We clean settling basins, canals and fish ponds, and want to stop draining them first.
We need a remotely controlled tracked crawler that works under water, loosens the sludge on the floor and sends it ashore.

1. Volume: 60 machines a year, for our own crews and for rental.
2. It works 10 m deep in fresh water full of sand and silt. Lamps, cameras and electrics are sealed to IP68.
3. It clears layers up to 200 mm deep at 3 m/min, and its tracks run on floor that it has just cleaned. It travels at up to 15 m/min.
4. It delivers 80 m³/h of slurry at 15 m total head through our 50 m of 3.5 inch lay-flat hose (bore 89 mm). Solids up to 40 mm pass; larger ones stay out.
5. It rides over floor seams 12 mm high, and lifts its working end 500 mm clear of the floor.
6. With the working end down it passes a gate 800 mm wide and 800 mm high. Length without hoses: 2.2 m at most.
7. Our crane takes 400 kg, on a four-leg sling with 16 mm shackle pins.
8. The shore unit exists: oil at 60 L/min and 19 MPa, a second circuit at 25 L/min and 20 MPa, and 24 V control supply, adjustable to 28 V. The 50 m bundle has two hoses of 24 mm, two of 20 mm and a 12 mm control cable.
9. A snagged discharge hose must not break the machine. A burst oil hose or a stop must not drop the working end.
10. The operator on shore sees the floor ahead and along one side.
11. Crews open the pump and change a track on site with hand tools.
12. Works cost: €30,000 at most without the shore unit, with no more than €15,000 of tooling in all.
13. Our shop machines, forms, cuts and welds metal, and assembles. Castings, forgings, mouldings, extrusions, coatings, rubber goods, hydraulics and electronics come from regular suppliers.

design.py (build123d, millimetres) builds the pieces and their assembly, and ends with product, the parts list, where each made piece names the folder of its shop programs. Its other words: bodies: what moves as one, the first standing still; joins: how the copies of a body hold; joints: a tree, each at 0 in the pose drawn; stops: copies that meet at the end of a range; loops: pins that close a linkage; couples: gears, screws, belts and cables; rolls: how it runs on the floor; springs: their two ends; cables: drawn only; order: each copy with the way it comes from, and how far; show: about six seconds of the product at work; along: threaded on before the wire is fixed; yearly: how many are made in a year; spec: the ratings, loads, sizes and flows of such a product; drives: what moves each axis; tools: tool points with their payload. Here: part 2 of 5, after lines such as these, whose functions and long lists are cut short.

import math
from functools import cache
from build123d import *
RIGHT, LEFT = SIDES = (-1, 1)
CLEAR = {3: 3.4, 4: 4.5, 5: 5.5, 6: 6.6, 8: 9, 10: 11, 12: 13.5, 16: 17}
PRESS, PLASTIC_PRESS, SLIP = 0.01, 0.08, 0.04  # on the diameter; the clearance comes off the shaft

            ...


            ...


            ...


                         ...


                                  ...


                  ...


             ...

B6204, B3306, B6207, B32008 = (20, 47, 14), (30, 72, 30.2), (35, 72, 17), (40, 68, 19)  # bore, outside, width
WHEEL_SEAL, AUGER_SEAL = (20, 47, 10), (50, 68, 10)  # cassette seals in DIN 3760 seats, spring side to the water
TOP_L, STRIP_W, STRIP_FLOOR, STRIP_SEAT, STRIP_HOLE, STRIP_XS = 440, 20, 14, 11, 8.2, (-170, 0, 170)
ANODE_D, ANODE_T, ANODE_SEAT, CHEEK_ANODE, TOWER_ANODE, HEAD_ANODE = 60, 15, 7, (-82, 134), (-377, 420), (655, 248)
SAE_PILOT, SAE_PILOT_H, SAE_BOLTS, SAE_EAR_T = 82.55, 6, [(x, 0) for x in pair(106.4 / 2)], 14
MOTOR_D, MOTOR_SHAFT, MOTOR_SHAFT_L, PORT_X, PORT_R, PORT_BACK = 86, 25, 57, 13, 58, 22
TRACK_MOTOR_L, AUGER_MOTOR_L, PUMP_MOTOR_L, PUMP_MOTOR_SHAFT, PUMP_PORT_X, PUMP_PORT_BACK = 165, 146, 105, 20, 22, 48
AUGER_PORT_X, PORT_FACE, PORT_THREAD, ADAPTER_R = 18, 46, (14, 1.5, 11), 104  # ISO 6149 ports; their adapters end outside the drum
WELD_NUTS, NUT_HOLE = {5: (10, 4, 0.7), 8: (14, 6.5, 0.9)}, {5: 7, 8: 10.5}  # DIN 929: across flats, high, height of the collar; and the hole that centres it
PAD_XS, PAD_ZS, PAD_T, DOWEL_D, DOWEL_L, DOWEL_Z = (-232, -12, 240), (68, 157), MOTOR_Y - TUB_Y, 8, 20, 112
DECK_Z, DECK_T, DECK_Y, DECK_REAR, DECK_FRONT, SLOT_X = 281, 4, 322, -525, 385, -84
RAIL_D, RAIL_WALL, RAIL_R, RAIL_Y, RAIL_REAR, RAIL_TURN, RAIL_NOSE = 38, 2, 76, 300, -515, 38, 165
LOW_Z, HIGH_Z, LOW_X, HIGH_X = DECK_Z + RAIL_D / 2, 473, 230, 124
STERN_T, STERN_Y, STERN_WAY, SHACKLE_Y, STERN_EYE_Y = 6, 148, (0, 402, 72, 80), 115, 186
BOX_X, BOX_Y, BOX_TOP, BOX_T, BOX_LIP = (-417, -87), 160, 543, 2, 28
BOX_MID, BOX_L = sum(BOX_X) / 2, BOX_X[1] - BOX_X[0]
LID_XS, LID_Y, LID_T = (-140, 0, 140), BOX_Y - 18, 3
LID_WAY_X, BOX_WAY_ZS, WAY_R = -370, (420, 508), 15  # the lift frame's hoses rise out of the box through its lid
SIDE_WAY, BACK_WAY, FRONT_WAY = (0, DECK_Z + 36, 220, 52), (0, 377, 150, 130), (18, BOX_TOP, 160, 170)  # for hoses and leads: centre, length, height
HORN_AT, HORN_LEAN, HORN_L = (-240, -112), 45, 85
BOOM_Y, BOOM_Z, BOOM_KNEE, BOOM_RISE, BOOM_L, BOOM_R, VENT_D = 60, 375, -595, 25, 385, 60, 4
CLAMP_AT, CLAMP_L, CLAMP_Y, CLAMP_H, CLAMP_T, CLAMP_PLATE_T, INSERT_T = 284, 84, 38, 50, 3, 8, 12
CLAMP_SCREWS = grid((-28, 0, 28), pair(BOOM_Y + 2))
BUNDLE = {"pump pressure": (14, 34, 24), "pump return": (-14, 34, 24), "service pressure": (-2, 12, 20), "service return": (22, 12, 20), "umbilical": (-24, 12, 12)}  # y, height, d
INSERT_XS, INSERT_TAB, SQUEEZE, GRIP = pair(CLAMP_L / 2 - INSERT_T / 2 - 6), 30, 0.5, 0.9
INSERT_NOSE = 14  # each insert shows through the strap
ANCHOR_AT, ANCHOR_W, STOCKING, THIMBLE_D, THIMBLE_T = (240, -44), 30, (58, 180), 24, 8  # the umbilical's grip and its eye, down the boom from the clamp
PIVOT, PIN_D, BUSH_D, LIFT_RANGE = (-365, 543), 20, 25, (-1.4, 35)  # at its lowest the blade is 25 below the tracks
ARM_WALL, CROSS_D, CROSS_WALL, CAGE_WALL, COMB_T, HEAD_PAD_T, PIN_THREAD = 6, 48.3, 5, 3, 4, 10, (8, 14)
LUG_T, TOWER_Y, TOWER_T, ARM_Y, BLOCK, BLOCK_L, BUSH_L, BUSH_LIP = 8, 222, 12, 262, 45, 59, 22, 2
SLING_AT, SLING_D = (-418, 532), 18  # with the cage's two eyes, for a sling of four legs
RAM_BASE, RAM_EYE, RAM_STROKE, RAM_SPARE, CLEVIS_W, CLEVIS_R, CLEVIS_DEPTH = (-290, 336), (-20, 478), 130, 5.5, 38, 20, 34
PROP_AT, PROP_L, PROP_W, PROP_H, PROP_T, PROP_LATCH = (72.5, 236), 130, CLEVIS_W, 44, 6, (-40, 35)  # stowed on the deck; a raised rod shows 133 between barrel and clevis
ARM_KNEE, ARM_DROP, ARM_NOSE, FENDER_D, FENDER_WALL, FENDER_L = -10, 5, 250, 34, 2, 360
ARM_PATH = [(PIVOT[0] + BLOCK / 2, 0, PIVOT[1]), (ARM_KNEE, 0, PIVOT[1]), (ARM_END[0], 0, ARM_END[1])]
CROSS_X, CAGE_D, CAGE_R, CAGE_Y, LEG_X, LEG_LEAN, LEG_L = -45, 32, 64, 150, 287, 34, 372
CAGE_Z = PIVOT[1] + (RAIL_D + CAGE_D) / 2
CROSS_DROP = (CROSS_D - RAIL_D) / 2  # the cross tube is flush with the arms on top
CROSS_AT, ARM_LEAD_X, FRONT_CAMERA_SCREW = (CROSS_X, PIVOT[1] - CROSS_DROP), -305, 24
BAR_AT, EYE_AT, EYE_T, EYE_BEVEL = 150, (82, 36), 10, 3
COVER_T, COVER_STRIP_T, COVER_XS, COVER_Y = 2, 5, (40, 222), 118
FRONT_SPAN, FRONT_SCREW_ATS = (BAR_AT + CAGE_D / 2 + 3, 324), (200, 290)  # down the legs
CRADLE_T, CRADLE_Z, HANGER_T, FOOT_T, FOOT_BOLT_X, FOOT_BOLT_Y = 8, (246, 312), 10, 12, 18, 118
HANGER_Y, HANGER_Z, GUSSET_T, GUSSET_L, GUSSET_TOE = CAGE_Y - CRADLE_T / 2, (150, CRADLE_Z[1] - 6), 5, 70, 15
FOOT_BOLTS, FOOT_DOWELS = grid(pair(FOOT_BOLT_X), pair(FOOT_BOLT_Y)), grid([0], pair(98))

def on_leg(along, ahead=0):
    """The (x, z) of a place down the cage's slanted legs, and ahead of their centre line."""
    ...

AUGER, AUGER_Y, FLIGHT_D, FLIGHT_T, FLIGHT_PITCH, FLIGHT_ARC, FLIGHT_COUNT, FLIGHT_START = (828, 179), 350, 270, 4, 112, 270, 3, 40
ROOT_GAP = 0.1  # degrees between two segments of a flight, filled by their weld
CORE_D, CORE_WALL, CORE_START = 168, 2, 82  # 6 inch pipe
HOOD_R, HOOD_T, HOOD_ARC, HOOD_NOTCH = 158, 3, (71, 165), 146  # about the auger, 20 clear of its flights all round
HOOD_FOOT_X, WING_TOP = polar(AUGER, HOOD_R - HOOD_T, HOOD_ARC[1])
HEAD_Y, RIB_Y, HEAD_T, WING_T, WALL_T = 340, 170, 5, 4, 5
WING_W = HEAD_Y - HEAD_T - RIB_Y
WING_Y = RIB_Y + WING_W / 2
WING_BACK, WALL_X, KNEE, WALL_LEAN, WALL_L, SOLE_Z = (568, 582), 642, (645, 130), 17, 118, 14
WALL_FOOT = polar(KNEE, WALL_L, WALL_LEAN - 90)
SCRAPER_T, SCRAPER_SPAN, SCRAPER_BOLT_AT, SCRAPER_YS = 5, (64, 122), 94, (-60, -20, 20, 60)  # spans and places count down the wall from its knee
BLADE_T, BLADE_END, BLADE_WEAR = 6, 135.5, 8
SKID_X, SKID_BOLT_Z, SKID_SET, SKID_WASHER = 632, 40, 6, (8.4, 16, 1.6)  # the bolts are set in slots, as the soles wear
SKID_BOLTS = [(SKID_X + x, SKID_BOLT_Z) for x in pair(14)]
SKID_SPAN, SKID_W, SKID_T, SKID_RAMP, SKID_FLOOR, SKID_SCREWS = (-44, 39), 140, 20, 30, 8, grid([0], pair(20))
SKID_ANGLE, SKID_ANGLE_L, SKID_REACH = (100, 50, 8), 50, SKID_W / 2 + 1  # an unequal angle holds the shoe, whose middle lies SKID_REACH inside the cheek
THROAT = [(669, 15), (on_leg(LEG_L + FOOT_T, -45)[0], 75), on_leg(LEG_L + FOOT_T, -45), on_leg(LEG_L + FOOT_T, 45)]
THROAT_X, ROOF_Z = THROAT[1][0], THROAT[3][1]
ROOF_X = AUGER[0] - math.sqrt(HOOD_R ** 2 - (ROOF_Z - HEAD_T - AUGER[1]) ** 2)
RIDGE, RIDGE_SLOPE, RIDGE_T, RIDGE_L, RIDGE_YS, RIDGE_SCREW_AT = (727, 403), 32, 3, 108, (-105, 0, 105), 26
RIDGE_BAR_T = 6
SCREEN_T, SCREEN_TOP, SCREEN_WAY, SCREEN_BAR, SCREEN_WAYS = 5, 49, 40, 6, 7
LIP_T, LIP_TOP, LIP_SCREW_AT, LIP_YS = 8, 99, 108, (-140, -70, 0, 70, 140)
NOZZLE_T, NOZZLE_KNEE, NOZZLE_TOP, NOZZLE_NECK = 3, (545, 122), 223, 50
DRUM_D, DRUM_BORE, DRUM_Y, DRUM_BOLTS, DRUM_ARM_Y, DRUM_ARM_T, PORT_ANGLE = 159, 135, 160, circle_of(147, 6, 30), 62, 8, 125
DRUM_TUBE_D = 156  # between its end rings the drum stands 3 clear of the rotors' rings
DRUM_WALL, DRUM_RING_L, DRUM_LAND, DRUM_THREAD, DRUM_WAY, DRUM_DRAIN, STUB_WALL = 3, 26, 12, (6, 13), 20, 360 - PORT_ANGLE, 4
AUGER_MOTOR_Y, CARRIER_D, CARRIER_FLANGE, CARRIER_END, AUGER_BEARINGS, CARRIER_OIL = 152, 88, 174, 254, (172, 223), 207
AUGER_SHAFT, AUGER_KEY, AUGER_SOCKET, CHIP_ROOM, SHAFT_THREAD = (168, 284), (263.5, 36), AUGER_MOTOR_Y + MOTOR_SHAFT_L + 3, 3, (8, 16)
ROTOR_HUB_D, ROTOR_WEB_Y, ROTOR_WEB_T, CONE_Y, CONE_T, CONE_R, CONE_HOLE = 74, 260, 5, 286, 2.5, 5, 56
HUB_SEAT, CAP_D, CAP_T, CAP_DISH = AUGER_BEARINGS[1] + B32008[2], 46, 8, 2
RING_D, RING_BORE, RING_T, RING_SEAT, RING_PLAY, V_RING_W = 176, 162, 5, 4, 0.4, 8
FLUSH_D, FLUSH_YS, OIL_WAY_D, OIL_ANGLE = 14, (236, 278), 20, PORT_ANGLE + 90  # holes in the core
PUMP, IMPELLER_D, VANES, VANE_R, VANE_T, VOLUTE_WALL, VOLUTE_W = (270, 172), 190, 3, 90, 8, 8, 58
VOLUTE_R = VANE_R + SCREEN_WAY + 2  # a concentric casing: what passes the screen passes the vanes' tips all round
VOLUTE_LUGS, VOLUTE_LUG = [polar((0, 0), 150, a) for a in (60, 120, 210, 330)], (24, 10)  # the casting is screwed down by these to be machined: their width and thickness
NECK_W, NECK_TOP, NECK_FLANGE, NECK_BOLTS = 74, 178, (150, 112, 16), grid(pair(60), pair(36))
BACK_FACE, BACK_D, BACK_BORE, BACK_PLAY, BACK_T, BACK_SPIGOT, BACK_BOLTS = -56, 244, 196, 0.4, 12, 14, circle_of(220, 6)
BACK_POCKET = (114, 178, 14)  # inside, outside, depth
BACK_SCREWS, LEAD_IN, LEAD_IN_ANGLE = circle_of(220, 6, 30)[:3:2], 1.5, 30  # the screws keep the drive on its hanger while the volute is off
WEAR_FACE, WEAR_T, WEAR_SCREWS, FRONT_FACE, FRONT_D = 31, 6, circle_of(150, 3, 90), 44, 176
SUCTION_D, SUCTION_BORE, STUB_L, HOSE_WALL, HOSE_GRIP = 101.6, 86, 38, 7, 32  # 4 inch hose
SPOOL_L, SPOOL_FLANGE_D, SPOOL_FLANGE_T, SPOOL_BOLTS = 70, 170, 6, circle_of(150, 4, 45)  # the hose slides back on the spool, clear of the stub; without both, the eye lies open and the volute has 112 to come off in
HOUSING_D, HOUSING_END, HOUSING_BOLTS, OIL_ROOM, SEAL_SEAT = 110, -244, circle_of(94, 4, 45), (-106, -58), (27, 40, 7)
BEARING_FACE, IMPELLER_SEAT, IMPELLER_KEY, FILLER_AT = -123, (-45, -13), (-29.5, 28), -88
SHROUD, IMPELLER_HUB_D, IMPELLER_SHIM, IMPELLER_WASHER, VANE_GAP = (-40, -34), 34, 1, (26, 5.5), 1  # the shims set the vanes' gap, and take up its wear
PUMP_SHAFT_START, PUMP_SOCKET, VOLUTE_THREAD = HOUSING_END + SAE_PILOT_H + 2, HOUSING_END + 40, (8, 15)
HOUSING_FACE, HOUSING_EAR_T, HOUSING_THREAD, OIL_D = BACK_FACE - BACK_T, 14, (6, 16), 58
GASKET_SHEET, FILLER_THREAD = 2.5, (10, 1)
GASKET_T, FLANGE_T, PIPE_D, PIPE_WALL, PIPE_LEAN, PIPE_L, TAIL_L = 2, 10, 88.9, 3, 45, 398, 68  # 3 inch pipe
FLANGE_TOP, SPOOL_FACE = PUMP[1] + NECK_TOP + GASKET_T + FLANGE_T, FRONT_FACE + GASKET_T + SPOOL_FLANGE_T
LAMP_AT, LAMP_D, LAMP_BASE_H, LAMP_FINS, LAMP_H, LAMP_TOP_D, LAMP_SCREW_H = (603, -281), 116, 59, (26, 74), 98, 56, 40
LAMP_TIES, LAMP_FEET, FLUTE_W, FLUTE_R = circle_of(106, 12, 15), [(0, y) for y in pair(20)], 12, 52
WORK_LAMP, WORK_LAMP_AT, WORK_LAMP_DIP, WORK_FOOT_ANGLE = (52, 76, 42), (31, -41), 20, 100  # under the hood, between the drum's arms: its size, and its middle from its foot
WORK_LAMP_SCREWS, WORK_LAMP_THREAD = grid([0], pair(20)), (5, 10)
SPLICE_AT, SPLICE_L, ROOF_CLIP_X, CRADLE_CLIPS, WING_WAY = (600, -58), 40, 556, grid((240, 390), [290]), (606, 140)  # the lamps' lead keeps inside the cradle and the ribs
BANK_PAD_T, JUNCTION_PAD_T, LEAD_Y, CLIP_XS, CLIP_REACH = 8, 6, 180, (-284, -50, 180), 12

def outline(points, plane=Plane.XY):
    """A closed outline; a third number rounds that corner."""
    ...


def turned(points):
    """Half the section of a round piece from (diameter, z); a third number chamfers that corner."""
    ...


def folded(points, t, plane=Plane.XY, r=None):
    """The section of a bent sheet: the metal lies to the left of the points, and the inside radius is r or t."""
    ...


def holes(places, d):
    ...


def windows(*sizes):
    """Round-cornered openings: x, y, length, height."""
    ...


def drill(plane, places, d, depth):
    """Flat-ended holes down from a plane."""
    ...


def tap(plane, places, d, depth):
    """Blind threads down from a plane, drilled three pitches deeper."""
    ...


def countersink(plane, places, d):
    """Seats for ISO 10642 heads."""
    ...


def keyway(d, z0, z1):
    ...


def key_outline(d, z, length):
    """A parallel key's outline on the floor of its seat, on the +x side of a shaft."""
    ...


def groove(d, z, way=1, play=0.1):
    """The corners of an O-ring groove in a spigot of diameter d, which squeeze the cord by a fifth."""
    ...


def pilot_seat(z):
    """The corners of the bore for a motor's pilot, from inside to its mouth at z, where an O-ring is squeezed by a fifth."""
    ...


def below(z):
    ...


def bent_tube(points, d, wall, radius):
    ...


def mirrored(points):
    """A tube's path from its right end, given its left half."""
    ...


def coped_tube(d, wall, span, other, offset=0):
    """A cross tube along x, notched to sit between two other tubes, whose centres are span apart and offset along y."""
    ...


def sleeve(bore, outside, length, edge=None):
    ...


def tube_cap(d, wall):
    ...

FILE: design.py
def make_stern_plate():
    with BuildPart() as part:
        with BuildSketch():
            with Locations((0, (LOW_Z + HIGH_Z) / 2)):
                Rectangle(2 * STERN_Y, HIGH_Z - LOW_Z - RAIL_D)
            windows(STERN_WAY)  # for the service hoses and the umbilical
            holes([(y, BOOM_Z) for y in pair(BOOM_Y)], 12)  # drains the boom
            holes([(y, 400) for y in pair(SHACKLE_Y)], 32)  # for the recovery line's shackles
        extrude(amount=STERN_T / 2, both=True)
    return part.part


def make_tower():  # carries the arm's pivot and the foot of a cylinder
    (x, z), (bx, bz), (sx, sz) = PIVOT, RAM_BASE, SLING_AT
    with BuildPart() as part:
        with BuildSketch():
            add(outline([(x - 85, DECK_Z), (bx + 30, DECK_Z), (bx + 25, bz + 25, 24), (x + 32, bz + 25, 15), (x + 24, z + 24, 22), (x - 20, z + 24, 22), (sx - 21, sz + 18, 20), (sx - 21, sz - 20, 20), (sx + 8, sz - 62, 30)]))
            holes([PIVOT], PIN_D)
            holes([RAM_BASE], BUSH_D)
            holes([SLING_AT], SLING_D)
            holes([TOWER_ANODE], 8)
            holes([(x - 18, bz)], 64)
        extrude(amount=TOWER_T / 2, both=True)
    return part.part


def make_pivot_lug():
    foot = HIGH_Z + RAIL_D / 2 - PIVOT[1]
    with BuildPart() as part:
        with BuildSketch():
            add(outline([(-32, foot), (32, foot), (18, 24, 20), (-18, 24, 20)]))
            holes([(0, 0)], PIN_D)
        extrude(amount=LUG_T / 2, both=True)
    return part.part


def make_box_side():
    with BuildPart() as part:
        extrude(folded([(0, DECK_Z), (0, BOX_TOP), (-BOX_LIP, BOX_TOP)], BOX_T, Plane.YZ, 3), BOX_L / 2, both=True)
        drill(Plane.XY.offset(BOX_TOP), [(x, LID_Y - BOX_Y) for x in LID_XS], NUT_HOLE[5], BOX_T)
        with BuildSketch(Plane.XZ):
            with Locations(SIDE_WAY[:2]):
                RectangleRounded(*SIDE_WAY[2:], WAY_R)
        extrude(amount=BOX_T, mode=Mode.SUBTRACT)
    return part.part


def box_end(*ways):
    y, top = BOX_Y - BOX_T, BOX_TOP - BOX_T
    with BuildPart() as part:
        with BuildSketch():
            add(outline([(-y, DECK_Z), (y, DECK_Z), (y, top - 4), (y - 4, top), (4 - y, top), (-y, top - 4)]))
            windows(*ways)
        extrude(amount=BOX_T / 2, both=True)
    return part.part


def make_box_back(): return box_end(BACK_WAY)
def make_box_front(): return box_end(FRONT_WAY)


def make_box_lid():
    with BuildPart() as part:
        with BuildSketch():
            RectangleRounded(BOX_L, 2 * BOX_Y, 6)
            holes(grid(LID_XS, pair(LID_Y)), CLEAR[5])
            holes([(HORN_AT[0] - BOX_MID, HORN_AT[1])], 12)  # drains the horn
            windows((BOX_L / 2, FRONT_WAY[0], 2 * (BOX_X[1] - LID_WAY_X), FRONT_WAY[2]))
        extrude(amount=LID_T)
    return part.part


def mitred_tube(d, wall, length, lean):
    """A tube along z whose lower end is cut so that it leans toward -x."""
    with BuildPart() as part:
        with BuildSketch(Plane.XY.offset(-d)):
            Circle(d / 2)
            Circle(d / 2 - wall, mode=Mode.SUBTRACT)
        extrude(amount=length + d)
        split(bisect_by=Plane((0, 0, 0), z_dir=(sin(lean), 0, cos(lean))), keep=Keep.TOP)
    return part.part


def make_hose_horn(): return mitred_tube(RAIL_D, RAIL_WALL, HORN_L, HORN_LEAN)


def boom_path():
    tip = polar((BOOM_KNEE, BOOM_Z), BOOM_L, 180 - BOOM_RISE)
    return mirrored([(RAIL_REAR - STERN_T / 2, BOOM_Y, BOOM_Z), (BOOM_KNEE, BOOM_Y, BOOM_Z), (tip[0], BOOM_Y, tip[1])])


def make_hose_boom(): return bent_tube(boom_path(), RAIL_D, RAIL_WALL, BOOM_R)


def make_clamp_plate():
    with BuildPart() as part:
        with BuildSketch():
            RectangleRounded(CLAMP_L, 2 * BOOM_Y + 32, 6)
            holes(CLAMP_SCREWS, 6)
            with Locations(*[(x, 0) for x in INSERT_XS]):
                Rectangle(INSERT_T + 0.4, INSERT_TAB + 0.4, mode=Mode.SUBTRACT)
        extrude(amount=-CLAMP_PLATE_T)
    return part.part


def make_grip_anchor():  # across the boom, it takes the umbilical's pull
    with BuildPart() as part:
        with BuildSketch():
            RectangleRounded(ANCHOR_W, 2 * BOOM_Y + 12, 6)
            holes([(0, ANCHOR_AT[1])], 10)
        extrude(amount=-CLAMP_PLATE_T)
    return part.part


def make_clamp_strap():
    y, edge = CLAMP_Y, BOOM_Y + 14
    with BuildPart() as part:
        extrude(folded([(-edge, 0), (-y, 0), (-y, CLAMP_H - 20), (18 - y, CLAMP_H), (y - 18, CLAMP_H), (y, CLAMP_H - 20), (y, 0), (edge, 0)], CLAMP_T, Plane.YZ), CLAMP_L / 2, both=True)
        drill(Plane.XY.offset(CLAMP_T), CLAMP_SCREWS, CLEAR[6], CLAMP_T)
        with Locations(*[(x, 0, CLAMP_H + CLAMP_T / 2) for x in INSERT_XS]):
            Box(INSERT_T + 0.4, INSERT_NOSE + 0.4, CLAMP_T, mode=Mode.SUBTRACT)
    return part.part


def make_clamp_insert():  # rubber, slit to take the hoses, which it grips by a tenth once the strap is on; its tab sits in the plate
    y, top, tab = CLAMP_Y, CLAMP_H + SQUEEZE, INSERT_TAB / 2
    with BuildPart() as part:
        with BuildSketch():
            add(outline([(-y, 0), (-tab, 0), (-tab, -5), (tab, -5), (tab, 0), (y, 0), (y, top - 20, CLAMP_T), (y - 18, top, CLAMP_T), (18 - y, top, CLAMP_T), (-y, top - 20, CLAMP_T)]))
            with Locations((0, top)):
                Rectangle(INSERT_NOSE, 2 * (CLAMP_T + 2))
            for at, height, d in BUNDLE.values():
                holes([(at, height)], GRIP * d)
                with Locations((at, height + math.copysign(15, height - CLAMP_H / 2))):
                    Rectangle(1, 30, mode=Mode.SUBTRACT)
        extrude(amount=INSERT_T / 2, both=True)
    return part.part


# Lift frame

ARM_LEAD = below(PIVOT[1] - RAIL_D / 2)


def make_lift_arm():
    with BuildPart() as part:
        add(bent_tube(ARM_PATH, RAIL_D, ARM_WALL, RAIL_R))
        drill(ARM_LEAD, [(ARM_LEAD_X, 0)], 12, RAIL_D / 2)  # drains the arm, and passes the front camera's lead
    return part.part


def make_fender():  # runs on from the right arm, over the side camera and the lamp; the front camera closes its tip
    with BuildPart() as part:
        add(sleeve(FENDER_D - 2 * FENDER_WALL, FENDER_D, FENDER_L))
        drill(radial(0, FENDER_D / 2, FENDER_L - FRONT_CAMERA_SCREW), [(0, 0)], CLEAR[4], FENDER_D / 2)
    return part.part


def make_arm_cap(): return tube_cap(RAIL_D, ARM_WALL)  # closes the left arm


def make_pivot_block():
    with BuildPart() as part:
        with BuildSketch():
            RectangleRounded(BLOCK, BLOCK, 3)
            holes([(0, 0)], BUSH_D)
        extrude(amount=BLOCK_L / 2, both=True)
    return part.part


def make_pivot_bush():
    seat = BUSH_D + 4 * PRESS
    with BuildPart() as part:
        revolve(turned([(PIN_D, -BUSH_L, 0.5), (seat, -BUSH_L, 0.5), (seat, 0), (36, 0), (36, BUSH_LIP), (PIN_D, BUSH_LIP, 0.5)]), Axis.Z)
    return part.part


def make_ram_bush(): return sleeve(PIN_D, BUSH_D + 4 * PRESS, TOWER_T, 0.5)


def pin(length, ends):
    """A headed pin from z = 0 down, tapped for its end washer, and with two ends for a puller too."""
    d = PIN_D - 2 * SLIP
    with BuildPart() as part:
        revolve(turned([(0, -length), (d, -length, 1), (d, 0), (27, 0), (27, 4, 1), (0, 4)]), Axis.Z)
        for face in (below(-length), Plane.XY.offset(4))[:ends]:
            tap(face, [(0, 0)], *PIN_THREAD)
    return part.part


PIVOT_PIN_L = RAIL_Y + LUG_T / 2 - TOWER_Y + TOWER_T / 2


def make_pivot_pin(): return pin(PIVOT_PIN_L, 2)
def make_ram_pin(): return pin(CLEVIS_W, 1)
def make_cross_tube(): return coped_tube(CROSS_D, CROSS_WALL, 2 * ARM_Y, RAIL_D, CROSS_DROP)  # takes the cylinders' torque to the cradles; it drains under the arms
def make_cage_bar(): return coped_tube(CAGE_D, CAGE_WALL, 2 * CAGE_Y, CAGE_D)


def make_ram_lug():
    (x, z), top = RAM_EYE, CROSS_AT[1]
    with BuildPart() as part:
        with BuildSketch():
            add(outline([(CROSS_X - 36, top), (CROSS_X - 30, top - 24, 15), (x - 25, z + 8, 10), (x - 25, z - 25, 24), (x + 25, z - 25, 24), (x + 25, z + 20, 20), (CROSS_X + 36, top)]))
            holes([CROSS_AT], CROSS_D + 0.2)
            holes([RAM_EYE], BUSH_D)
        extrude(amount=TOWER_T / 2, both=True)
    return part.part


def make_prop():  # laid over a raised cylinder's rod, it carries the lift frame; the latch screw closes it under the rod
    half = PROP_W / 2
    with BuildPart() as part:
        extrude(folded([(-half, PROP_H), (-half, 0), (half, 0), (half, PROP_H)], PROP_T, Plane.YZ), PROP_L / 2, both=True)
        drill(Plane.XY.offset(PROP_T), [(0, 0)], CLEAR[8], PROP_T)
        drill(Plane.XZ.offset(half), [PROP_LATCH], CLEAR[6], PROP_T)
        drill(Plane.XZ.offset(PROP_T - half), [PROP_LATCH], 6, PROP_T)
    return part.part


def cage_path():
    x, z = on_leg(LEG_L)
    return mirrored([(x, CAGE_Y, z), (LEG_X, CAGE_Y, CAGE_Z), (CROSS_X, CAGE_Y, CAGE_Z)])


def make_cage_tube(): return bent_tube(cage_path(), CAGE_D, CAGE_WALL, CAGE_R)


def make_lifting_eye():  # x runs down the leg from the hole, y ahead of the leg's centre line
    base, hole = CAGE_D / 2, EYE_AT[1]
    with BuildPart() as part:
        with BuildSketch():
            add(outline([(-36, base), (36, base), (16, hole + 22, 21), (-16, hole + 22, 21)]))
            holes([(0, hole)], SLING_D)
        extrude(amount=EYE_T / 2, both=True)
        chamfer([edge for edge in part.edges().filter_by(GeomType.CIRCLE) if edge.is_closed], EYE_BEVEL)
    return part.part


def cover_strip(xs):
    with BuildPart() as part:
        with BuildSketch():
            with Locations((sum(xs) / 2, 0)):
                Rectangle(xs[1] - xs[0] + 30, 2 * (CAGE_Y - CAGE_D / 2 - COVER_Y))
            holes([(x, 0) for x in xs], 5)
        extrude(amount=COVER_STRIP_T / 2, both=True)
    return part.part


def make_cover_strip(): return cover_strip(COVER_XS)
def make_front_strip(): return cover_strip(FRONT_SCREW_ATS)


def make_front_cover():  # x runs down the legs
    with BuildPart() as part:
        with BuildSketch():
            with Locations((sum(FRONT_SPAN) / 2, 0)):
                RectangleRounded(FRONT_SPAN[1] - FRONT_SPAN[0], 2 * CAGE_Y - CAGE_D - 3, 3)
            holes(grid(FRONT_SCREW_ATS, pair(COVER_Y)), CLEAR[5])
            windows((FRONT_SPAN[1], 32, 64, 96))  # passes the auger's hoses
        extrude(amount=COVER_T)
    return part.part


def make_cage_cover():
    z, brow = CAGE_Z + COVER_STRIP_T / 2, 24
    pipe_x = PUMP[0] - (z - FLANGE_TOP) * tan(PIPE_LEAN)
    with BuildPart() as part:
        extrude(folded([(CROSS_X + 30, z), (LEG_X - brow, z), on_leg(brow, 2), on_leg(BAR_AT - CAGE_D / 2 - 3, 2)], COVER_T, Plane.XZ, 3), CAGE_Y - CAGE_D / 2 - 1.5, both=True)
        fillet(part.edges().filter_by(Axis.Z).group_by(Axis.X)[0], 34)
        with BuildSketch(Plane.XY.offset(z)):
            with Locations(*grid(COVER_XS, pair(COVER_Y))):
                Circle(CLEAR[5] / 2)
            with Locations((pipe_x - 25, 0)):
                SlotOverall(190, PIPE_D + 8)
            with Locations((95, 78)):
                SlotOverall(70, 16)  # finger hold
        extrude(amount=COVER_T, mode=Mode.SUBTRACT)
    return part.part


def make_cradle():  # ties the cross tube, welded all round, to the foot of a leg, and carries the pump
    top, (low, high), ring = CAGE_Z - CAGE_D / 2, CRADLE_Z, CROSS_D / 2 + 8
    rise = (CAGE_Z - high - CAGE_D / 2 * sin(LEG_LEAN)) / cos(LEG_LEAN)
    with BuildPart() as part:
        with BuildSketch():
            add(outline([(CROSS_X - ring, CROSS_AT[1]), (CROSS_X - ring, 440, 40), (50, low, 40), on_leg(LEG_L, -36), on_leg(LEG_L, -CAGE_D / 2), on_leg(rise, -CAGE_D / 2),
                         (100, high, 50), (CROSS_X + 50, 460, 60), (CROSS_X + 66, top), (CROSS_X, top)]))
            with Locations(CROSS_AT):
                Circle(ring)
            holes([CROSS_AT], CROSS_D + 0.2)
            holes(CRADLE_CLIPS, 4)
        extrude(amount=CRADLE_T / 2, both=True)
    return part.part


HANGER_WAY = (120, 105)
COMB_AT = (PUMP[0] + HOUSING_END - PUMP_MOTOR_L + PUMP_PORT_BACK, 395)
COMB = {"pump pressure": (PUMP_PORT_X, 24), "pump return": (-PUMP_PORT_X, 24), "auger feed": (56, 14), "auger return": (84, 14), "lamp": (-52, 6)}  # y, d


def make_hose_comb():  # holds the lines where they reach the lift frame
    with BuildPart() as part:
        with BuildSketch():
            with Locations((8, 0)):
                Rectangle(60, 2 * CAGE_Y - CRADLE_T)
            for y, d in COMB.values():
                holes([(0, y)], d + 6)
                with Locations((-15, y)):
                    Rectangle(30, d + 0.5, mode=Mode.SUBTRACT)  # a line goes in from the side, with its fittings on
        extrude(amount=-COMB_T)
    return part.part


def make_pump_hanger():  # origin on the pump's axis
    (low, high), gap = [z - PUMP[1] for z in HANGER_Z], HOUSING_D / 2 + 3
    right = [(gap, 0), (gap, low, 6), (HANGER_Y, low), (HANGER_Y, high)]
    with BuildPart() as part:
        with BuildSketch():
            add(outline(right + [(-p[0], *p[1:]) for p in right[::-1]]))
            holes([(0, 0)], 2 * gap)
            holes(BACK_BOLTS[:4] + BACK_SCREWS, CLEAR[8])
            holes([(x, HANGER_WAY[1]) for x in pair(HANGER_WAY[0])], 36)  # hose ways
        extrude(amount=-HANGER_T)
    return part.part


def make_hanger_gusset():  # welded down the hanger's edge and all round its lap on the cradle, against the discharge hose's pull
    low, high = HANGER_Z
    with BuildPart() as part:
        with BuildSketch():
            add(outline([(0, low), (0, high), (-GUSSET_L, high, 6), (-GUSSET_L, CRADLE_Z[0], 20), (-GUSSET_TOE, low, 6)]))
        extrude(amount=GUSSET_T / 2, both=True)
    return part.part


def make_head_pad():  # takes the thread of two head bolts, and their pull to the rib
    x, rib = FOOT_BOLT_X + 13, RIB_Y - HEAD_T - FOOT_BOLT_Y
    with BuildPart() as part:
        with BuildSketch():
            add(outline([(-x, -14, 6), (x, -14, 6), (x, rib), (-x, rib)]))
            holes([(x, 0) for x in pair(FOOT_BOLT_X)], 10)
        extrude(amount=-HEAD_PAD_T)
    return part.part


def make_foot_plate():
    with BuildPart() as part:
        with BuildSketch():
            RectangleRounded(78, 2 * RIB_Y + 4, 6)
            holes(FOOT_BOLTS, CLEAR[10])
            holes(FOOT_DOWELS, DOWEL_D)
            windows((0, 0, 38, 170))
        extrude(amount=-FOOT_T)
    return part.part


# Head

FOOT = Plane((on_leg(LEG_L)[0], 0, on_leg(LEG_L)[1]), x_dir=(cos(LEG_LEAN), 0, sin(LEG_LEAN)), z_dir=(-sin(LEG_LEAN), 0, cos(LEG_LEAN)))
WALL = Plane((KNEE[0], 0, KNEE[1]), x_dir=(sin(WALL_LEAN), 0, -cos(WALL_LEAN)), z_dir=(cos(WALL_LEAN), 0, sin(WALL_LEAN)))
FRONT = Plane((LEG_X, 0, CAGE_Z), x_dir=-FOOT.z_dir, z_dir=FOOT.x_dir)
SLOPE = Plane((RIDGE[0], 0, RIDGE[1]), x_dir=(cos(RIDGE_SLOPE), 0, -sin(RIDGE_SLOPE)), z_dir=(sin(RIDGE_SLOPE), 0, cos(RIDGE_SLOPE)))
INTAKE = Plane((THROAT_X + HEAD_T, 0, PUMP[1]), x_dir=(0, 1, 0), z_dir=(1, 0, 0))
HOOD_WAY = (110, 138, 104)  # for the auger's hoses and the work lamp's lead
WORK_FOOT = Plane((*polar((0, 0), HOOD_R - HOOD_T, WORK_FOOT_ANGLE), 0), x_dir=(sin(WORK_FOOT_ANGLE), -cos(WORK_FOOT_ANGLE), 0), z_dir=(cos(WORK_FOOT_ANGLE), sin(WORK_FOOT_ANGLE), 0))  # on the hood
ROOF_SCREWS = [(x, SPLICE_AT[1] + CLIP_REACH) for x in (ROOF_CLIP_X, SPLICE_AT[0])]
MOUTH = WALL.from_local_coords((LIP_TOP - SCREEN_WAY, 0, BLADE_T - 2))
NOZZLE = [(THROAT_X + HEAD_T, NOZZLE_TOP), NOZZLE_KNEE, (MOUTH.X, MOUTH.Z)]  # the underside of its roof
NOZZLE_ANGLE, NOZZLE_END = 30, 655


def make_throat():
    with BuildPart() as part:
        extrude(folded([(ROOF_X, ROOF_Z), *THROAT[::-1]], HEAD_T, Plane.XZ, 7), RIB_Y - HEAD_T, both=True)
        drill(FOOT.offset(-FOOT_T), FOOT_BOLTS, CLEAR[10], HEAD_T)
        with BuildSketch(FOOT.offset(-FOOT_T)):  # a hole and a slot for the foot plate's dowels
            with Locations(FOOT_DOWELS[0]):
                Circle(DOWEL_D / 2 + 0.1)
            with Locations(FOOT_DOWELS[1]):
                SlotCenterToCenter(2, DOWEL_D + 0.2, rotation=90)
        extrude(amount=-HEAD_T, mode=Mode.SUBTRACT)
        drill(INTAKE, [(0, 0)], SUCTION_D - 2 * STUB_WALL, HEAD_T)
        drill(Plane.XY.offset(ROOF_Z), ROOF_SCREWS, 4, HEAD_T)
        with BuildSketch(Plane.XY.offset(ROOF_Z)):
            with Locations(*[(ROOF_X - 80, y) for y in (-112, 0, 112)]):
                RectangleRounded(110, 70, WAY_R)  # drain the trough behind the hood
        extrude(amount=-HEAD_T, mode=Mode.SUBTRACT)
    return part.part


def make_nozzle_roof():
    with BuildPart() as part:
        extrude(folded(NOZZLE, NOZZLE_T, Plane.XZ), RIB_Y - HEAD_T, both=True)
    return part.part


def make_nozzle_side():  # stands on the throat's floor, and leads from the mouth's end to the hose; x runs along it from the back wall
    (back, top), knee, mouth = NOZZLE
    slope, skew = (THROAT[1][1] - THROAT[0][1]) / (THROAT[0][0] - THROAT_X), NOZZLE_T / 2 * sin(NOZZLE_ANGLE)
    def floor(x): return THROAT[0][1] + HEAD_T * math.hypot(1, slope) + (THROAT[0][0] - x + 2 * skew) * slope
    end = knee[1] + (mouth[1] - knee[1]) * (NOZZLE_END - knee[0]) / (mouth[0] - knee[0])
    corners = [(back + 2 * skew, top - 2 * skew * (top - knee[1]) / (knee[0] - back)), (*knee, 2 * NOZZLE_T), (NOZZLE_END, end), (NOZZLE_END, floor(NOZZLE_END)), (back + 12, floor(back + 12)), (back + 2 * skew, floor(back) + 10)]
    with BuildPart() as part:
        extrude(outline([((x - skew - back) / cos(NOZZLE_ANGLE), *rest) for x, *rest in corners]), NOZZLE_T / 2, both=True)
    return part.part


def make_lip_bar():  # across the foot of the mouth: it backs the blade and takes the screen's screws
    with BuildPart() as part:
        with BuildSketch():
            with Locations(((LIP_TOP + WALL_L) / 2, 0)):
                Rectangle(WALL_L - LIP_TOP, 2 * (RIB_Y - HEAD_T))
            holes([(LIP_SCREW_AT, y) for y in LIP_YS], 6)
        extrude(amount=-LIP_T)
    return part.part


def make_head_rib():
    toe, ledge = polar(RIDGE, 120, -RIDGE_SLOPE), WING_TOP - WING_T
    with BuildPart() as part:
        with BuildSketch():
            add(outline([(WALL_FOOT[0], SOLE_Z), WALL_FOOT, KNEE, (WALL_X, ledge), (HOOD_FOOT_X + 10, ledge), (toe[0], toe[1] - 20), toe, (*RIDGE, 10), (*on_leg(LEG_L + FOOT_T, 190), 150),
                         (*THROAT[2], 15), (*THROAT[1], 15), (WING_BACK[1], SOLE_Z, 15)]))
            holes([AUGER], 2 * HOOD_R)
            holes([WING_WAY], 20)  # passes the lamp's plug
            add(outline([(634, 318, 4), (678, 322, 4), (712, 348, 4), (700, 373, 4)]), mode=Mode.SUBTRACT)
        extrude(amount=HEAD_T / 2, both=True)
    return part.part


def make_hood():  # origin on its own axis, which is z
    def sector(a, b): return outline([(0, 0), *[polar((0, 0), 2 * HOOD_R, a + (b - a) * k / 2) for k in range(3)]])
    with BuildPart() as part:
        with BuildSketch():
            Circle(HOOD_R)
            Circle(HOOD_R - HOOD_T, mode=Mode.SUBTRACT)
            add(sector(*HOOD_ARC), mode=Mode.INTERSECT)
        extrude(amount=AUGER_Y, both=True)
        extrude(sector(HOOD_NOTCH, 180), RIB_Y - HEAD_T, both=True, mode=Mode.SUBTRACT)  # the throat's mouth
        extrude(sector(*HOOD_WAY[:2]), HOOD_WAY[2] / 2, both=True, mode=Mode.SUBTRACT)
        drill(WORK_FOOT.offset(HOOD_T), WORK_LAMP_SCREWS, CLEAR[5], 2 * HOOD_T)
    return part.part


def wing_back(side):  # the front edge of its top strips off the stones that the flights carry up
    with BuildPart() as part:
        extrude(folded([(HOOD_FOOT_X + 2, WING_TOP), (WING_BACK[0], WING_TOP), (WING_BACK[1], SOLE_Z + 4)], WING_T, Plane.XZ, 5), WING_W / 2, both=True)
        if side == RIGHT:
            drill(Plane.XY.offset(WING_TOP), [(LAMP_AT[0], LAMP_AT[1] + WING_Y + y) for _, y in LAMP_FEET], CLEAR[8], WING_T)
            drill(Plane.XY.offset(WING_TOP), [(LAMP_AT[0], LAMP_AT[1] + WING_Y)], 23, WING_T)
    return part.part


def make_right_wing_back(): return wing_back(RIGHT)
def make_left_wing_back(): return wing_back(LEFT)


def make_wing_wall():
    with BuildPart() as part:
        extrude(folded([WALL_FOOT, KNEE, (WALL_X, WING_TOP - WING_T)], WALL_T, Plane.XZ, 7), WING_W / 2, both=True)
        drill(WALL, [(SCRAPER_BOLT_AT, y) for y in SCRAPER_YS], NUT_HOLE[8], WALL_T)
    return part.part


def make_head_cheek():
    with BuildPart() as part:
        with BuildSketch():
            add(outline([(WING_BACK[0], WING_TOP, 3), (WING_BACK[1], SOLE_Z, 10), (WALL_FOOT[0] + 1, SOLE_Z, 3), KNEE, (WALL_X, WING_TOP)]))
            with Locations(*SKID_BOLTS):
                SlotCenterToCenter(SKID_SET, CLEAR[8], rotation=90, mode=Mode.SUBTRACT)
            with Locations((594, 120)):
                SlotOverall(172, 7, rotation=94, mode=Mode.SUBTRACT)  # drains the wing
        extrude(amount=HEAD_T / 2, both=True)
    return part.part


def skid_section(ramp=SKID_RAMP):
    heel, toe = SKID_SPAN
    return [(heel, 6), (heel + 6, 0), (toe - SOLE_Z / tan(ramp), 0), (toe, SOLE_Z), (toe, SKID_T), (heel, SKID_T)]


BRACKET_SCREWS, BRACKET_BOLTS = [(x, SKID_REACH + y) for x, y in SKID_SCREWS], [(x - SKID_X, z - SKID_T) for x, z in SKID_BOLTS]


def make_skid_shoe():  # the head rides on its flat of 53 x 140, and its ramp climbs a floor seam as high as the steel edges are clear
    with BuildPart() as part:
        extrude(outline(skid_section(), Plane.XZ), SKID_W / 2, both=True)
        drill(Plane.XY.offset(SKID_T), SKID_SCREWS, STRIP_HOLE, SKID_T)
        drill(Plane.XY.offset(SKID_T - SKID_FLOOR), SKID_SCREWS, STRIP_SEAT, SKID_T)
    return part.part


def make_skid_bracket():  # origin at the angle's heel
    foot, high, t = SKID_ANGLE
    with BuildPart() as part:
        extrude(outline([(0, 0), (foot, 0), (foot, t), (t, t), (t, high), (0, high)], Plane.YZ), SKID_ANGLE_L / 2, both=True)
        drill(Plane.XZ, BRACKET_BOLTS, 8, t)
        drill(Plane.XY.offset(t), BRACKET_SCREWS, 6, t)
    return part.part


def make_scraper():  # clamps the blade to a wing
    with BuildPart() as part:
        with BuildSketch():
            with Locations((sum(SCRAPER_SPAN) / 2, 0)):
                RectangleRounded(SCRAPER_SPAN[1] - SCRAPER_SPAN[0], WING_W, 3)
            holes([(SCRAPER_BOLT_AT, y) for y in SCRAPER_YS], CLEAR[8])
        extrude(amount=SCRAPER_T)
    return part.part


def make_blade():  # rubber; it wipes the floor across the whole head, bends over seams, and is set down in its slots as it wears
    edge, mouth = HEAD_Y - HEAD_T, RIB_Y - HEAD_T - 4
    half = [(BLADE_END, edge), (SCRAPER_SPAN[0], edge), (SCRAPER_SPAN[0], mouth), (LIP_TOP, mouth, 3)]
    with BuildPart() as part:
        with BuildSketch():
            add(outline(half + [(x, -y, *r) for x, y, *r in half[::-1]]))
            with Locations(*[(SCRAPER_BOLT_AT - BLADE_WEAR / 2, s * WING_Y + y) for s in SIDES for y in SCRAPER_YS]):
                SlotCenterToCenter(BLADE_WEAR, CLEAR[8], mode=Mode.SUBTRACT)
            with Locations(*[(LIP_SCREW_AT - BLADE_WEAR, y) for y in LIP_YS]):
                SlotCenterToCenter(2 * BLADE_WEAR, CLEAR[6], mode=Mode.SUBTRACT)
        extrude(amount=BLADE_T)
    return part.part


def make_ridge_bar():
    with BuildPart() as part:
        with BuildSketch():
            Rectangle(32, 2 * (RIB_Y - HEAD_T))
            holes([(0, y) for y in RIDGE_YS], 6)
        extrude(amount=-RIDGE_BAR_T)
    return part.part


def make_ridge_plate():
    with BuildPart() as part:
        with BuildSketch():
            with Locations((RIDGE_L / 2 + 2, 0)):
                RectangleRounded(RIDGE_L, 2 * (RIB_Y - HEAD_T) - 1, 2)
            holes([(RIDGE_SCREW_AT, y) for y in RIDGE_YS], CLEAR[6])
        extrude(amount=-RIDGE_T)
    return part.part


def make_screen():  # covers the mouth and clamps the middle of the blade; it passes solids of 40 at most, and the pump passes 42
    with BuildPart() as part:
        with BuildSketch():
            with Locations(((SCREEN_TOP + SCRAPER_SPAN[1]) / 2, 0)):
                RectangleRounded(SCRAPER_SPAN[1] - SCREEN_TOP, 2 * RIB_Y - 1, 3)
            with Locations((LIP_TOP - SCREEN_WAY / 2, 0)), GridLocations(0, SCREEN_WAY + SCREEN_BAR, 1, SCREEN_WAYS):
                RectangleRounded(SCREEN_WAY, SCREEN_WAY, 6, mode=Mode.SUBTRACT)
            holes([(LIP_SCREW_AT, y) for y in LIP_YS], CLEAR[6])
        extrude(amount=SCREEN_T)
    return part.part


def make_suction_stub(): return sleeve(SUCTION_D - 2 * STUB_WALL, SUCTION_D, STUB_L)

def make_drum_arm():
    inside, roof = HOOD_R - HOOD_T, ROOF_Z - HEAD_T
    lip = polar(AUGER, inside, HOOD_NOTCH + 1)
    with BuildPart() as part:
        with BuildSketch():
            with BuildLine():
                CenterArc(AUGER, inside, 98, HOOD_NOTCH + 1 - 98)
                Polyline(lip, (lip[0] - 12, roof), (585, roof), (585, roof - 22), polar(AUGER, DRUM_TUBE_D / 2, 190), AUGER, polar(AUGER, DRUM_TUBE_D / 2, 90), polar(AUGER, inside, 98))
            make_face()
            holes([AUGER], DRUM_TUBE_D + 0.2)
            holes([HEAD_ANODE], 8)
        extrude(amount=DRUM_ARM_T / 2, both=True)
    return part.part


AUGER_PORT_Y = AUGER_MOTOR_Y - AUGER_MOTOR_L + PORT_BACK
DRUM_TOP, DRUM_PORTS = Plane((0, DRUM_TUBE_D / 2, 0), x_dir=(1, 0, 0), z_dir=(0, 1, 0)), grid(pair(AUGER_PORT_X), pair(AUGER_PORT_Y))


def make_drum():  # the motors' port adapters are screwed in through its +y side
    with BuildPart() as part:
        with BuildSketch():
            Circle(DRUM_TUBE_D / 2)
            Circle(DRUM_TUBE_D / 2 - DRUM_WALL, mode=Mode.SUBTRACT)
        extrude(amount=DRUM_Y - DRUM_RING_L, both=True)
        drill(DRUM_TOP, DRUM_PORTS, DRUM_WAY, DRUM_TUBE_D / 4)
        drill(radial(DRUM_DRAIN, DRUM_TUBE_D / 2, 0), [(0, 0)], DRUM_WAY, 2 * DRUM_WALL)
    return part.part


def make_drum_ring(stock=0):  # z = 0 is the face that the carrier sits on; stock is left in the bore until it is welded
    spigot = DRUM_TUBE_D - 2 * DRUM_WALL - 0.6
    with BuildPart() as part:
        revolve(turned([(DRUM_BORE + 2, 0), (DRUM_BORE - stock, -1 - stock / 2), (DRUM_BORE - stock, -DRUM_LAND + stock / 2), (DRUM_BORE + 1, -DRUM_LAND - 0.5), (DRUM_BORE + 1, -DRUM_RING_L - 5),
                        (spigot, -DRUM_RING_L - 5, 1), (spigot, -DRUM_RING_L), (DRUM_D, -DRUM_RING_L, 1.5), (DRUM_D, 0, 0.5)]), Axis.Z)
        tap(Plane.XY, DRUM_BOLTS, *DRUM_THREAD)
    return part.part


# Auger drives and rotors: z counts outward from the robot's middle

CARRIER_FILLERS = [Plane((x, 0, CARRIER_OIL), z_dir=(x, 0, 0)) for x in pair(CARRIER_D / 2)]


def make_carrier():  # its bearings run in oil: the front plug fills it to 17 above the axis, and the rear one drains it with the head raised
    seat, (first, second) = B32008[1] - 4 * PRESS, AUGER_BEARINGS
    face, floor = AUGER_MOTOR_Y, AUGER_MOTOR_Y + SAE_PILOT_H + 1
    with BuildPart() as part:
        revolve(turned([*pilot_seat(face), (DRUM_BORE - 0.06, face, 1), (DRUM_BORE - 0.06, DRUM_Y), (DRUM_D, DRUM_Y, 0.5), (DRUM_D, CARRIER_FLANGE, 1), (CARRIER_D, CARRIER_FLANGE),
                        (CARRIER_D, CARRIER_END, 1), (seat, CARRIER_END, 1), (seat, second), (60, second), (60, first + B32008[2]), (seat, first + B32008[2]), (seat, floor, 1)]), Axis.Z)
        drill(Plane.XY.offset(CARRIER_FLANGE), DRUM_BOLTS, CLEAR[6], CARRIER_FLANGE - DRUM_Y)
        drill(Plane.XY.offset(CARRIER_FLANGE), SAE_BOLTS, 10, CARRIER_FLANGE - face)
        for filler in CARRIER_FILLERS:
            drill(filler, [(0, 0)], FILLER_THREAD[0], 20)
    return part.part


def socket_floor(d, z): return [(0, z + 1 + (d / 2 - 2) / tan(59)), (d - 4, z + 1), (d - 4, z), (d, z)]


def make_auger_shaft(stock=0):  # quenched and tempered bar, hollow where the motor's shaft enters; stock is left for grinding
    (start, end), seat, socket = AUGER_SHAFT, B32008[0] + PRESS + stock, AUGER_SOCKET
    with BuildPart() as part:
        revolve(turned([(MOTOR_SHAFT, start, 0.5), (47, start, 0.5), (47, AUGER_BEARINGS[0]), (seat, AUGER_BEARINGS[0]), (seat, HUB_SEAT - 1, 1), (30 - SLIP, HUB_SEAT - 1),
                        (30 - SLIP, end, 1), (0, end), *socket_floor(MOTOR_SHAFT, socket)]), Axis.Z)
        keyway(MOTOR_SHAFT, start, socket - CHIP_ROOM)
        extrude(key_outline(30, *AUGER_KEY), 10, mode=Mode.SUBTRACT)
        tap(Plane.XY.offset(end), [(0, 0)], *SHAFT_THREAD)
    return part.part


def make_bearing_spacer(): return sleeve(B32008[0] + 0.2, 47, AUGER_BEARINGS[1] - AUGER_BEARINGS[0] - B32008[2], 0.3)  # faced to suit at assembly, which sets the bearings' play


def make_rotor_hub(stock=0):  # stock is left in the cap's bore until the rotor is welded
    with BuildPart() as part:
        revolve(turned([(30, HUB_SEAT, 0.5), (AUGER_SEAL[0], HUB_SEAT, 1.5), (AUGER_SEAL[0], CARRIER_END + 2), (ROTOR_HUB_D, CARRIER_END + 2, 1), (ROTOR_HUB_D, CONE_Y), (CONE_HOLE - 0.4, CONE_Y),
                        (CONE_HOLE - 0.4, CONE_Y + CAP_T, 1), (CAP_D - stock, CONE_Y + CAP_T, 1 + stock / 2), (CAP_D - stock, CONE_Y), (30, CONE_Y, 0.5)]), Axis.Z)
        keyway(30, HUB_SEAT, CONE_Y)
    return part.part


def make_rotor_cap():  # clamps the hub, and keeps the water out of its keyway
    with BuildPart() as part:
        revolve(turned([(CLEAR[8], 0), (CAP_D - 0.1, 0, 0.6), *groove(CAP_D, CAP_T / 2), (CAP_D - 0.1, CAP_T, 0.5), (26, CAP_T), (26, CAP_T - CAP_DISH), (CLEAR[8], CAP_T - CAP_DISH)]), Axis.Z)
    return part.part


def make_rotor_web():
    with BuildPart() as part:
        with BuildSketch():
            Circle(CORE_D / 2 - CORE_WALL - 0.1)
            holes([(0, 0)], ROTOR_HUB_D + 0.3)
            holes(circle_of(120, 4, 45), 20)
        extrude(amount=ROTOR_WEB_T)
    return part.part


CONE_LINE = [(CONE_HOLE / 2, 0), (ROTOR_HUB_D / 2 + 4, 0), (CORE_D / 2 - CORE_WALL - 0.1, AUGER_Y - CONE_Y - 2)]  # its outer face


def make_rotor_cone():
    with BuildPart() as part:
        revolve(folded(CONE_LINE, CONE_T, Plane.XZ, CONE_R), Axis.Z)
    return part.part


CORE_HOLES = [(CARRIER_OIL, OIL_WAY_D), *[(y, FLUSH_D) for y in FLUSH_YS]]  # the first is turned over either oil plug, and has a bung; the others throw out what silt gets in


def make_rotor_core():
    with BuildPart() as part:
        add(sleeve(CORE_D - 2 * CORE_WALL, CORE_D, AUGER_Y - CORE_START))
        for y, d in CORE_HOLES:
            drill(radial(0, CORE_D / 2, y - CORE_START), [(0, 0)], d, 3 * CORE_WALL)
    return part.part


def make_rotor_ring():
    """It sits over the core's inner end, at z = 0. Its bore, and the face that the V-ring wipes, are cut true to the hub once the rotor is welded."""
    seat = CORE_D + RING_PLAY
    with BuildPart() as part:
        revolve(turned([(RING_BORE, -RING_T), (RING_D, -RING_T), (RING_D, RING_SEAT), (seat, RING_SEAT), (seat, 0), (RING_BORE, 0)]), Axis.Z)
    return part.part


def helical(side, r0, r1, z0, z1, start=0, arc=FLIGHT_ARC):
    """A band between two radii and two heights that winds inward from +x; the right rotor's is left-handed."""
    place = Pos(0, 0, -FLIGHT_PITCH * start / 360) * Rot(0, 0, -side * start)
    with BuildPart() as part:
        path = Edge.make_helix(FLIGHT_PITCH, FLIGHT_PITCH * arc / 360, r1, lefthand=side == RIGHT).moved(place * Rot(180, 0, 0))
        sweep(place * outline([(r0, z0), (r1, z0), (r1, z1), (r0, z1)], Plane.XZ), path, is_frenet=True)
    return part.part


def flight(side): return helical(side, CORE_D / 2 + 0.1, FLIGHT_D / 2, -FLIGHT_T, 0, arc=FLIGHT_ARC - ROOT_GAP)
def make_right_flight(): return flight(RIGHT)
def make_left_flight(): return flight(LEFT)


# Pump: z runs forward along its axis, y up

def chamber(grow):
    """The volute's chamber with its neck; grow gives the outside."""
    with BuildSketch() as sketch:
        Circle(VOLUTE_R + grow)
        Rectangle(NECK_W + 2 * grow, NECK_TOP - (4 if grow else 0), align=(Align.CENTER, Align.MIN))
        fillet(sketch.vertices().filter_by_position(Axis.Y, VOLUTE_R / 2, VOLUTE_R + grow), 24 - grow)
    return sketch.sketch


DRAFT = 1.5


def volute_outside(stock=0):
    """The casting before its core goes in; stock lies on the faces that are cut."""
    wide, deep, thick = NECK_FLANGE
    with BuildSketch() as lugs:
        for lug in VOLUTE_LUGS:
            SlotCenterPoint(Vector(*lug) * 0.9, lug, VOLUTE_LUG[0])
    with BuildPart() as part:
        for way in (1, -1):
            extrude(chamber(VOLUTE_WALL + 1), VOLUTE_W / 2 + VOLUTE_WALL, dir=(0, 0, way), taper=DRAFT)
            flange = [(-wide / 2, NECK_TOP - thick), (wide / 2, NECK_TOP - thick), (wide / 2, NECK_TOP + 4), (-wide / 2, NECK_TOP + 4)]
            extrude(outline(flange), deep / 2, dir=(0, 0, way), taper=DRAFT)
            extrude(lugs.sketch, VOLUTE_LUG[1] / 2, dir=(0, 0, way), taper=DRAFT)
        back, front, wall = BACK_FACE - stock, FRONT_FACE + stock, VOLUTE_W / 2 + VOLUTE_WALL
        revolve(turned([(0, back), (BACK_D + 3 + 2 * back * tan(DRAFT), back), (BACK_D + 3, 0), (BACK_D, wall - 4), (FRONT_D + 16, wall - 1), (FRONT_D - 2 * stock, front), (0, front)]), Axis.Z)
    return part.part


def volute_core(stock=0, prints=0):
    with BuildPart() as part:
        extrude(chamber(0), VOLUTE_W / 2, both=True)
        with Locations((0, NECK_TOP - 1)):
            Box(NECK_W, 6 + prints, VOLUTE_W, align=(Align.CENTER, Align.MIN, Align.CENTER))
        fillet([e for e in part.edges() if abs(abs(e.center().Z) - VOLUTE_W / 2) < 0.01 and e.center().Y < NECK_TOP], 5)
        back, front, bore = BACK_FACE - stock - prints, FRONT_FACE + stock + prints, BACK_BORE - 2 * stock
        revolve(turned([(0, back), (bore, back), (bore, 0), (SUCTION_BORE, 0), (SUCTION_BORE, front), (0, front)]), Axis.Z)
    return part.part


NECK = Plane((0, NECK_TOP, 0), x_dir=(1, 0, 0), z_dir=(0, 1, 0))


def make_volute():
    with BuildPart() as part:
        add(volute_outside())
        add(volute_core(), mode=Mode.SUBTRACT)
        split(bisect_by=NECK, keep=Keep.BOTTOM)
        drill(below(0), [(0, 0)], BACK_BORE, WEAR_FACE)
        revolve(turned([(0, BACK_FACE), (BACK_BORE + 2 * LEAD_IN, BACK_FACE), (BACK_BORE, BACK_FACE + LEAD_IN / tan(LEAD_IN_ANGLE)), (0, BACK_FACE + LEAD_IN / tan(LEAD_IN_ANGLE))]), Axis.Z, mode=Mode.SUBTRACT)  # leads the O-ring in
        tap(below(BACK_FACE), BACK_BOLTS, *VOLUTE_THREAD)
        drill(below(WEAR_FACE), [(x, -y) for x, y in WEAR_SCREWS], 6, FRONT_FACE - WEAR_FACE)
        drill(Plane.XY.offset(FRONT_FACE), SPOOL_BOLTS, 8, FRONT_FACE - WEAR_FACE)
        drill(NECK, NECK_BOLTS, 10, NECK_FLANGE[2] + 1)
        drill(Plane.XY.offset(VOLUTE_LUG[1] / 2), VOLUTE_LUGS, CLEAR[6], VOLUTE_LUG[1])
    return part.part


def make_wear_plate():
    with BuildPart() as part:
        with BuildSketch():
            Circle(BACK_BORE / 2 - 0.5)
            holes([(0, 0)], SUCTION_BORE)
            holes(WEAR_SCREWS, CLEAR[6])
        extrude(amount=WEAR_T)
        countersink(below(0), [(x, -y) for x, y in WEAR_SCREWS], 6)
    return part.part


VANE_TOP = WEAR_FACE - WEAR_T - VANE_GAP


def impeller_blank(stock=0):
    """Semi-open, with backward-curved vanes; stock lies on the faces that are turned. The hub's nose stands 46 from the wear plate's eye."""
    (heel, nose), (back, front), rim = IMPELLER_SEAT, SHROUD, IMPELLER_D + 2 * stock
    with BuildPart() as part:
        revolve(turned([(0, heel - stock), (IMPELLER_HUB_D + 2 * stock, heel - stock), (IMPELLER_HUB_D + 2 * stock, back - stock), (rim, back - stock), (rim, front), (60, front),
                        (IMPELLER_HUB_D, front + 14), (IMPELLER_HUB_D, nose), (0, nose)]), Axis.Z)
        with BuildSketch(Plane.XY.offset(front - 2)):
            with BuildLine(mode=Mode.PRIVATE) as camber:
                ThreePointArc(polar((0, 0), 40, 0), polar((0, 0), 61, -50), polar((0, 0), VANE_R - VANE_T / 2, -96))
            with PolarLocations(0, VANES):
                SlotArc(camber.edges()[0], VANE_T)
        extrude(amount=VANE_TOP + stock - front + 2)
        roots = [e for e in part.edges() if abs((e @ 0.5).Z - front) < 0.01 and e.length < 2 * IMPELLER_D]
        fillet(roots, 1.5)
    return part.part


def make_impeller():  # hardened against the sand
    back, nose = IMPELLER_SEAT
    with BuildPart() as part:
        add(impeller_blank())
        drill(Plane.XY.offset(nose), [(0, 0)], 20, nose - back)
        keyway(20, back, nose)
    return part.part


def make_impeller_washer():
    d, t = IMPELLER_WASHER
    with BuildPart() as part:
        revolve(turned([(CLEAR[8], 0), (d, 0), (d, t, 2.5), (CLEAR[8], t)]), Axis.Z)
        countersink(Plane.XY.offset(t), [(0, 0)], 8)
    return part.part


SEAL_CUP = SEAL_SEAT[1] - PLASTIC_PRESS  # each seat sits in its rubber cup


def back_plate_blank():
    face, seat, recess = BACK_FACE + BACK_SPIGOT, OIL_ROOM[1], IMPELLER_SEAT[0] - IMPELLER_SHIM - 1
    with BuildPart() as part:
        revolve(turned([(76, HOUSING_FACE, 1), (BACK_D, HOUSING_FACE, 1), (BACK_D, BACK_FACE, 0.5), (BACK_BORE - BACK_PLAY, BACK_FACE), *groove(BACK_BORE, BACK_FACE + 6, play=BACK_PLAY), (BACK_BORE - BACK_PLAY, face, 1),
                        (IMPELLER_HUB_D + 3, face, 0.5), (IMPELLER_HUB_D + 3, recess), (SEAL_SEAT[0], recess, 0.5), (SEAL_SEAT[0], seat + SEAL_SEAT[2]), (SEAL_CUP, seat + SEAL_SEAT[2]), (SEAL_CUP, seat, 0.5), (76, seat)]), Axis.Z)
    return part.part


def make_back_plate():
    face, (inside, outside, depth) = BACK_FACE + BACK_SPIGOT, BACK_POCKET
    with BuildPart() as part:
        add(back_plate_blank())
        with BuildSketch(Plane.XY.offset(HOUSING_FACE)):
            Circle(outside / 2)
            Circle(inside / 2, mode=Mode.SUBTRACT)
        extrude(amount=depth, mode=Mode.SUBTRACT)
        drill(Plane.XY.offset(BACK_FACE), BACK_BOLTS, CLEAR[8], BACK_T)
        drill(Plane.XY.offset(BACK_FACE), BACK_SCREWS, 8, BACK_T)
        drill(Plane.XY.offset(face), HOUSING_BOLTS, CLEAR[6], face - HOUSING_FACE)
        countersink(Plane.XY.offset(face), HOUSING_BOLTS, 6)
    return part.part


FILLER = Plane((0, HOUSING_D / 2, FILLER_AT), z_dir=(0, 1, 0))  # for the oil between the seals
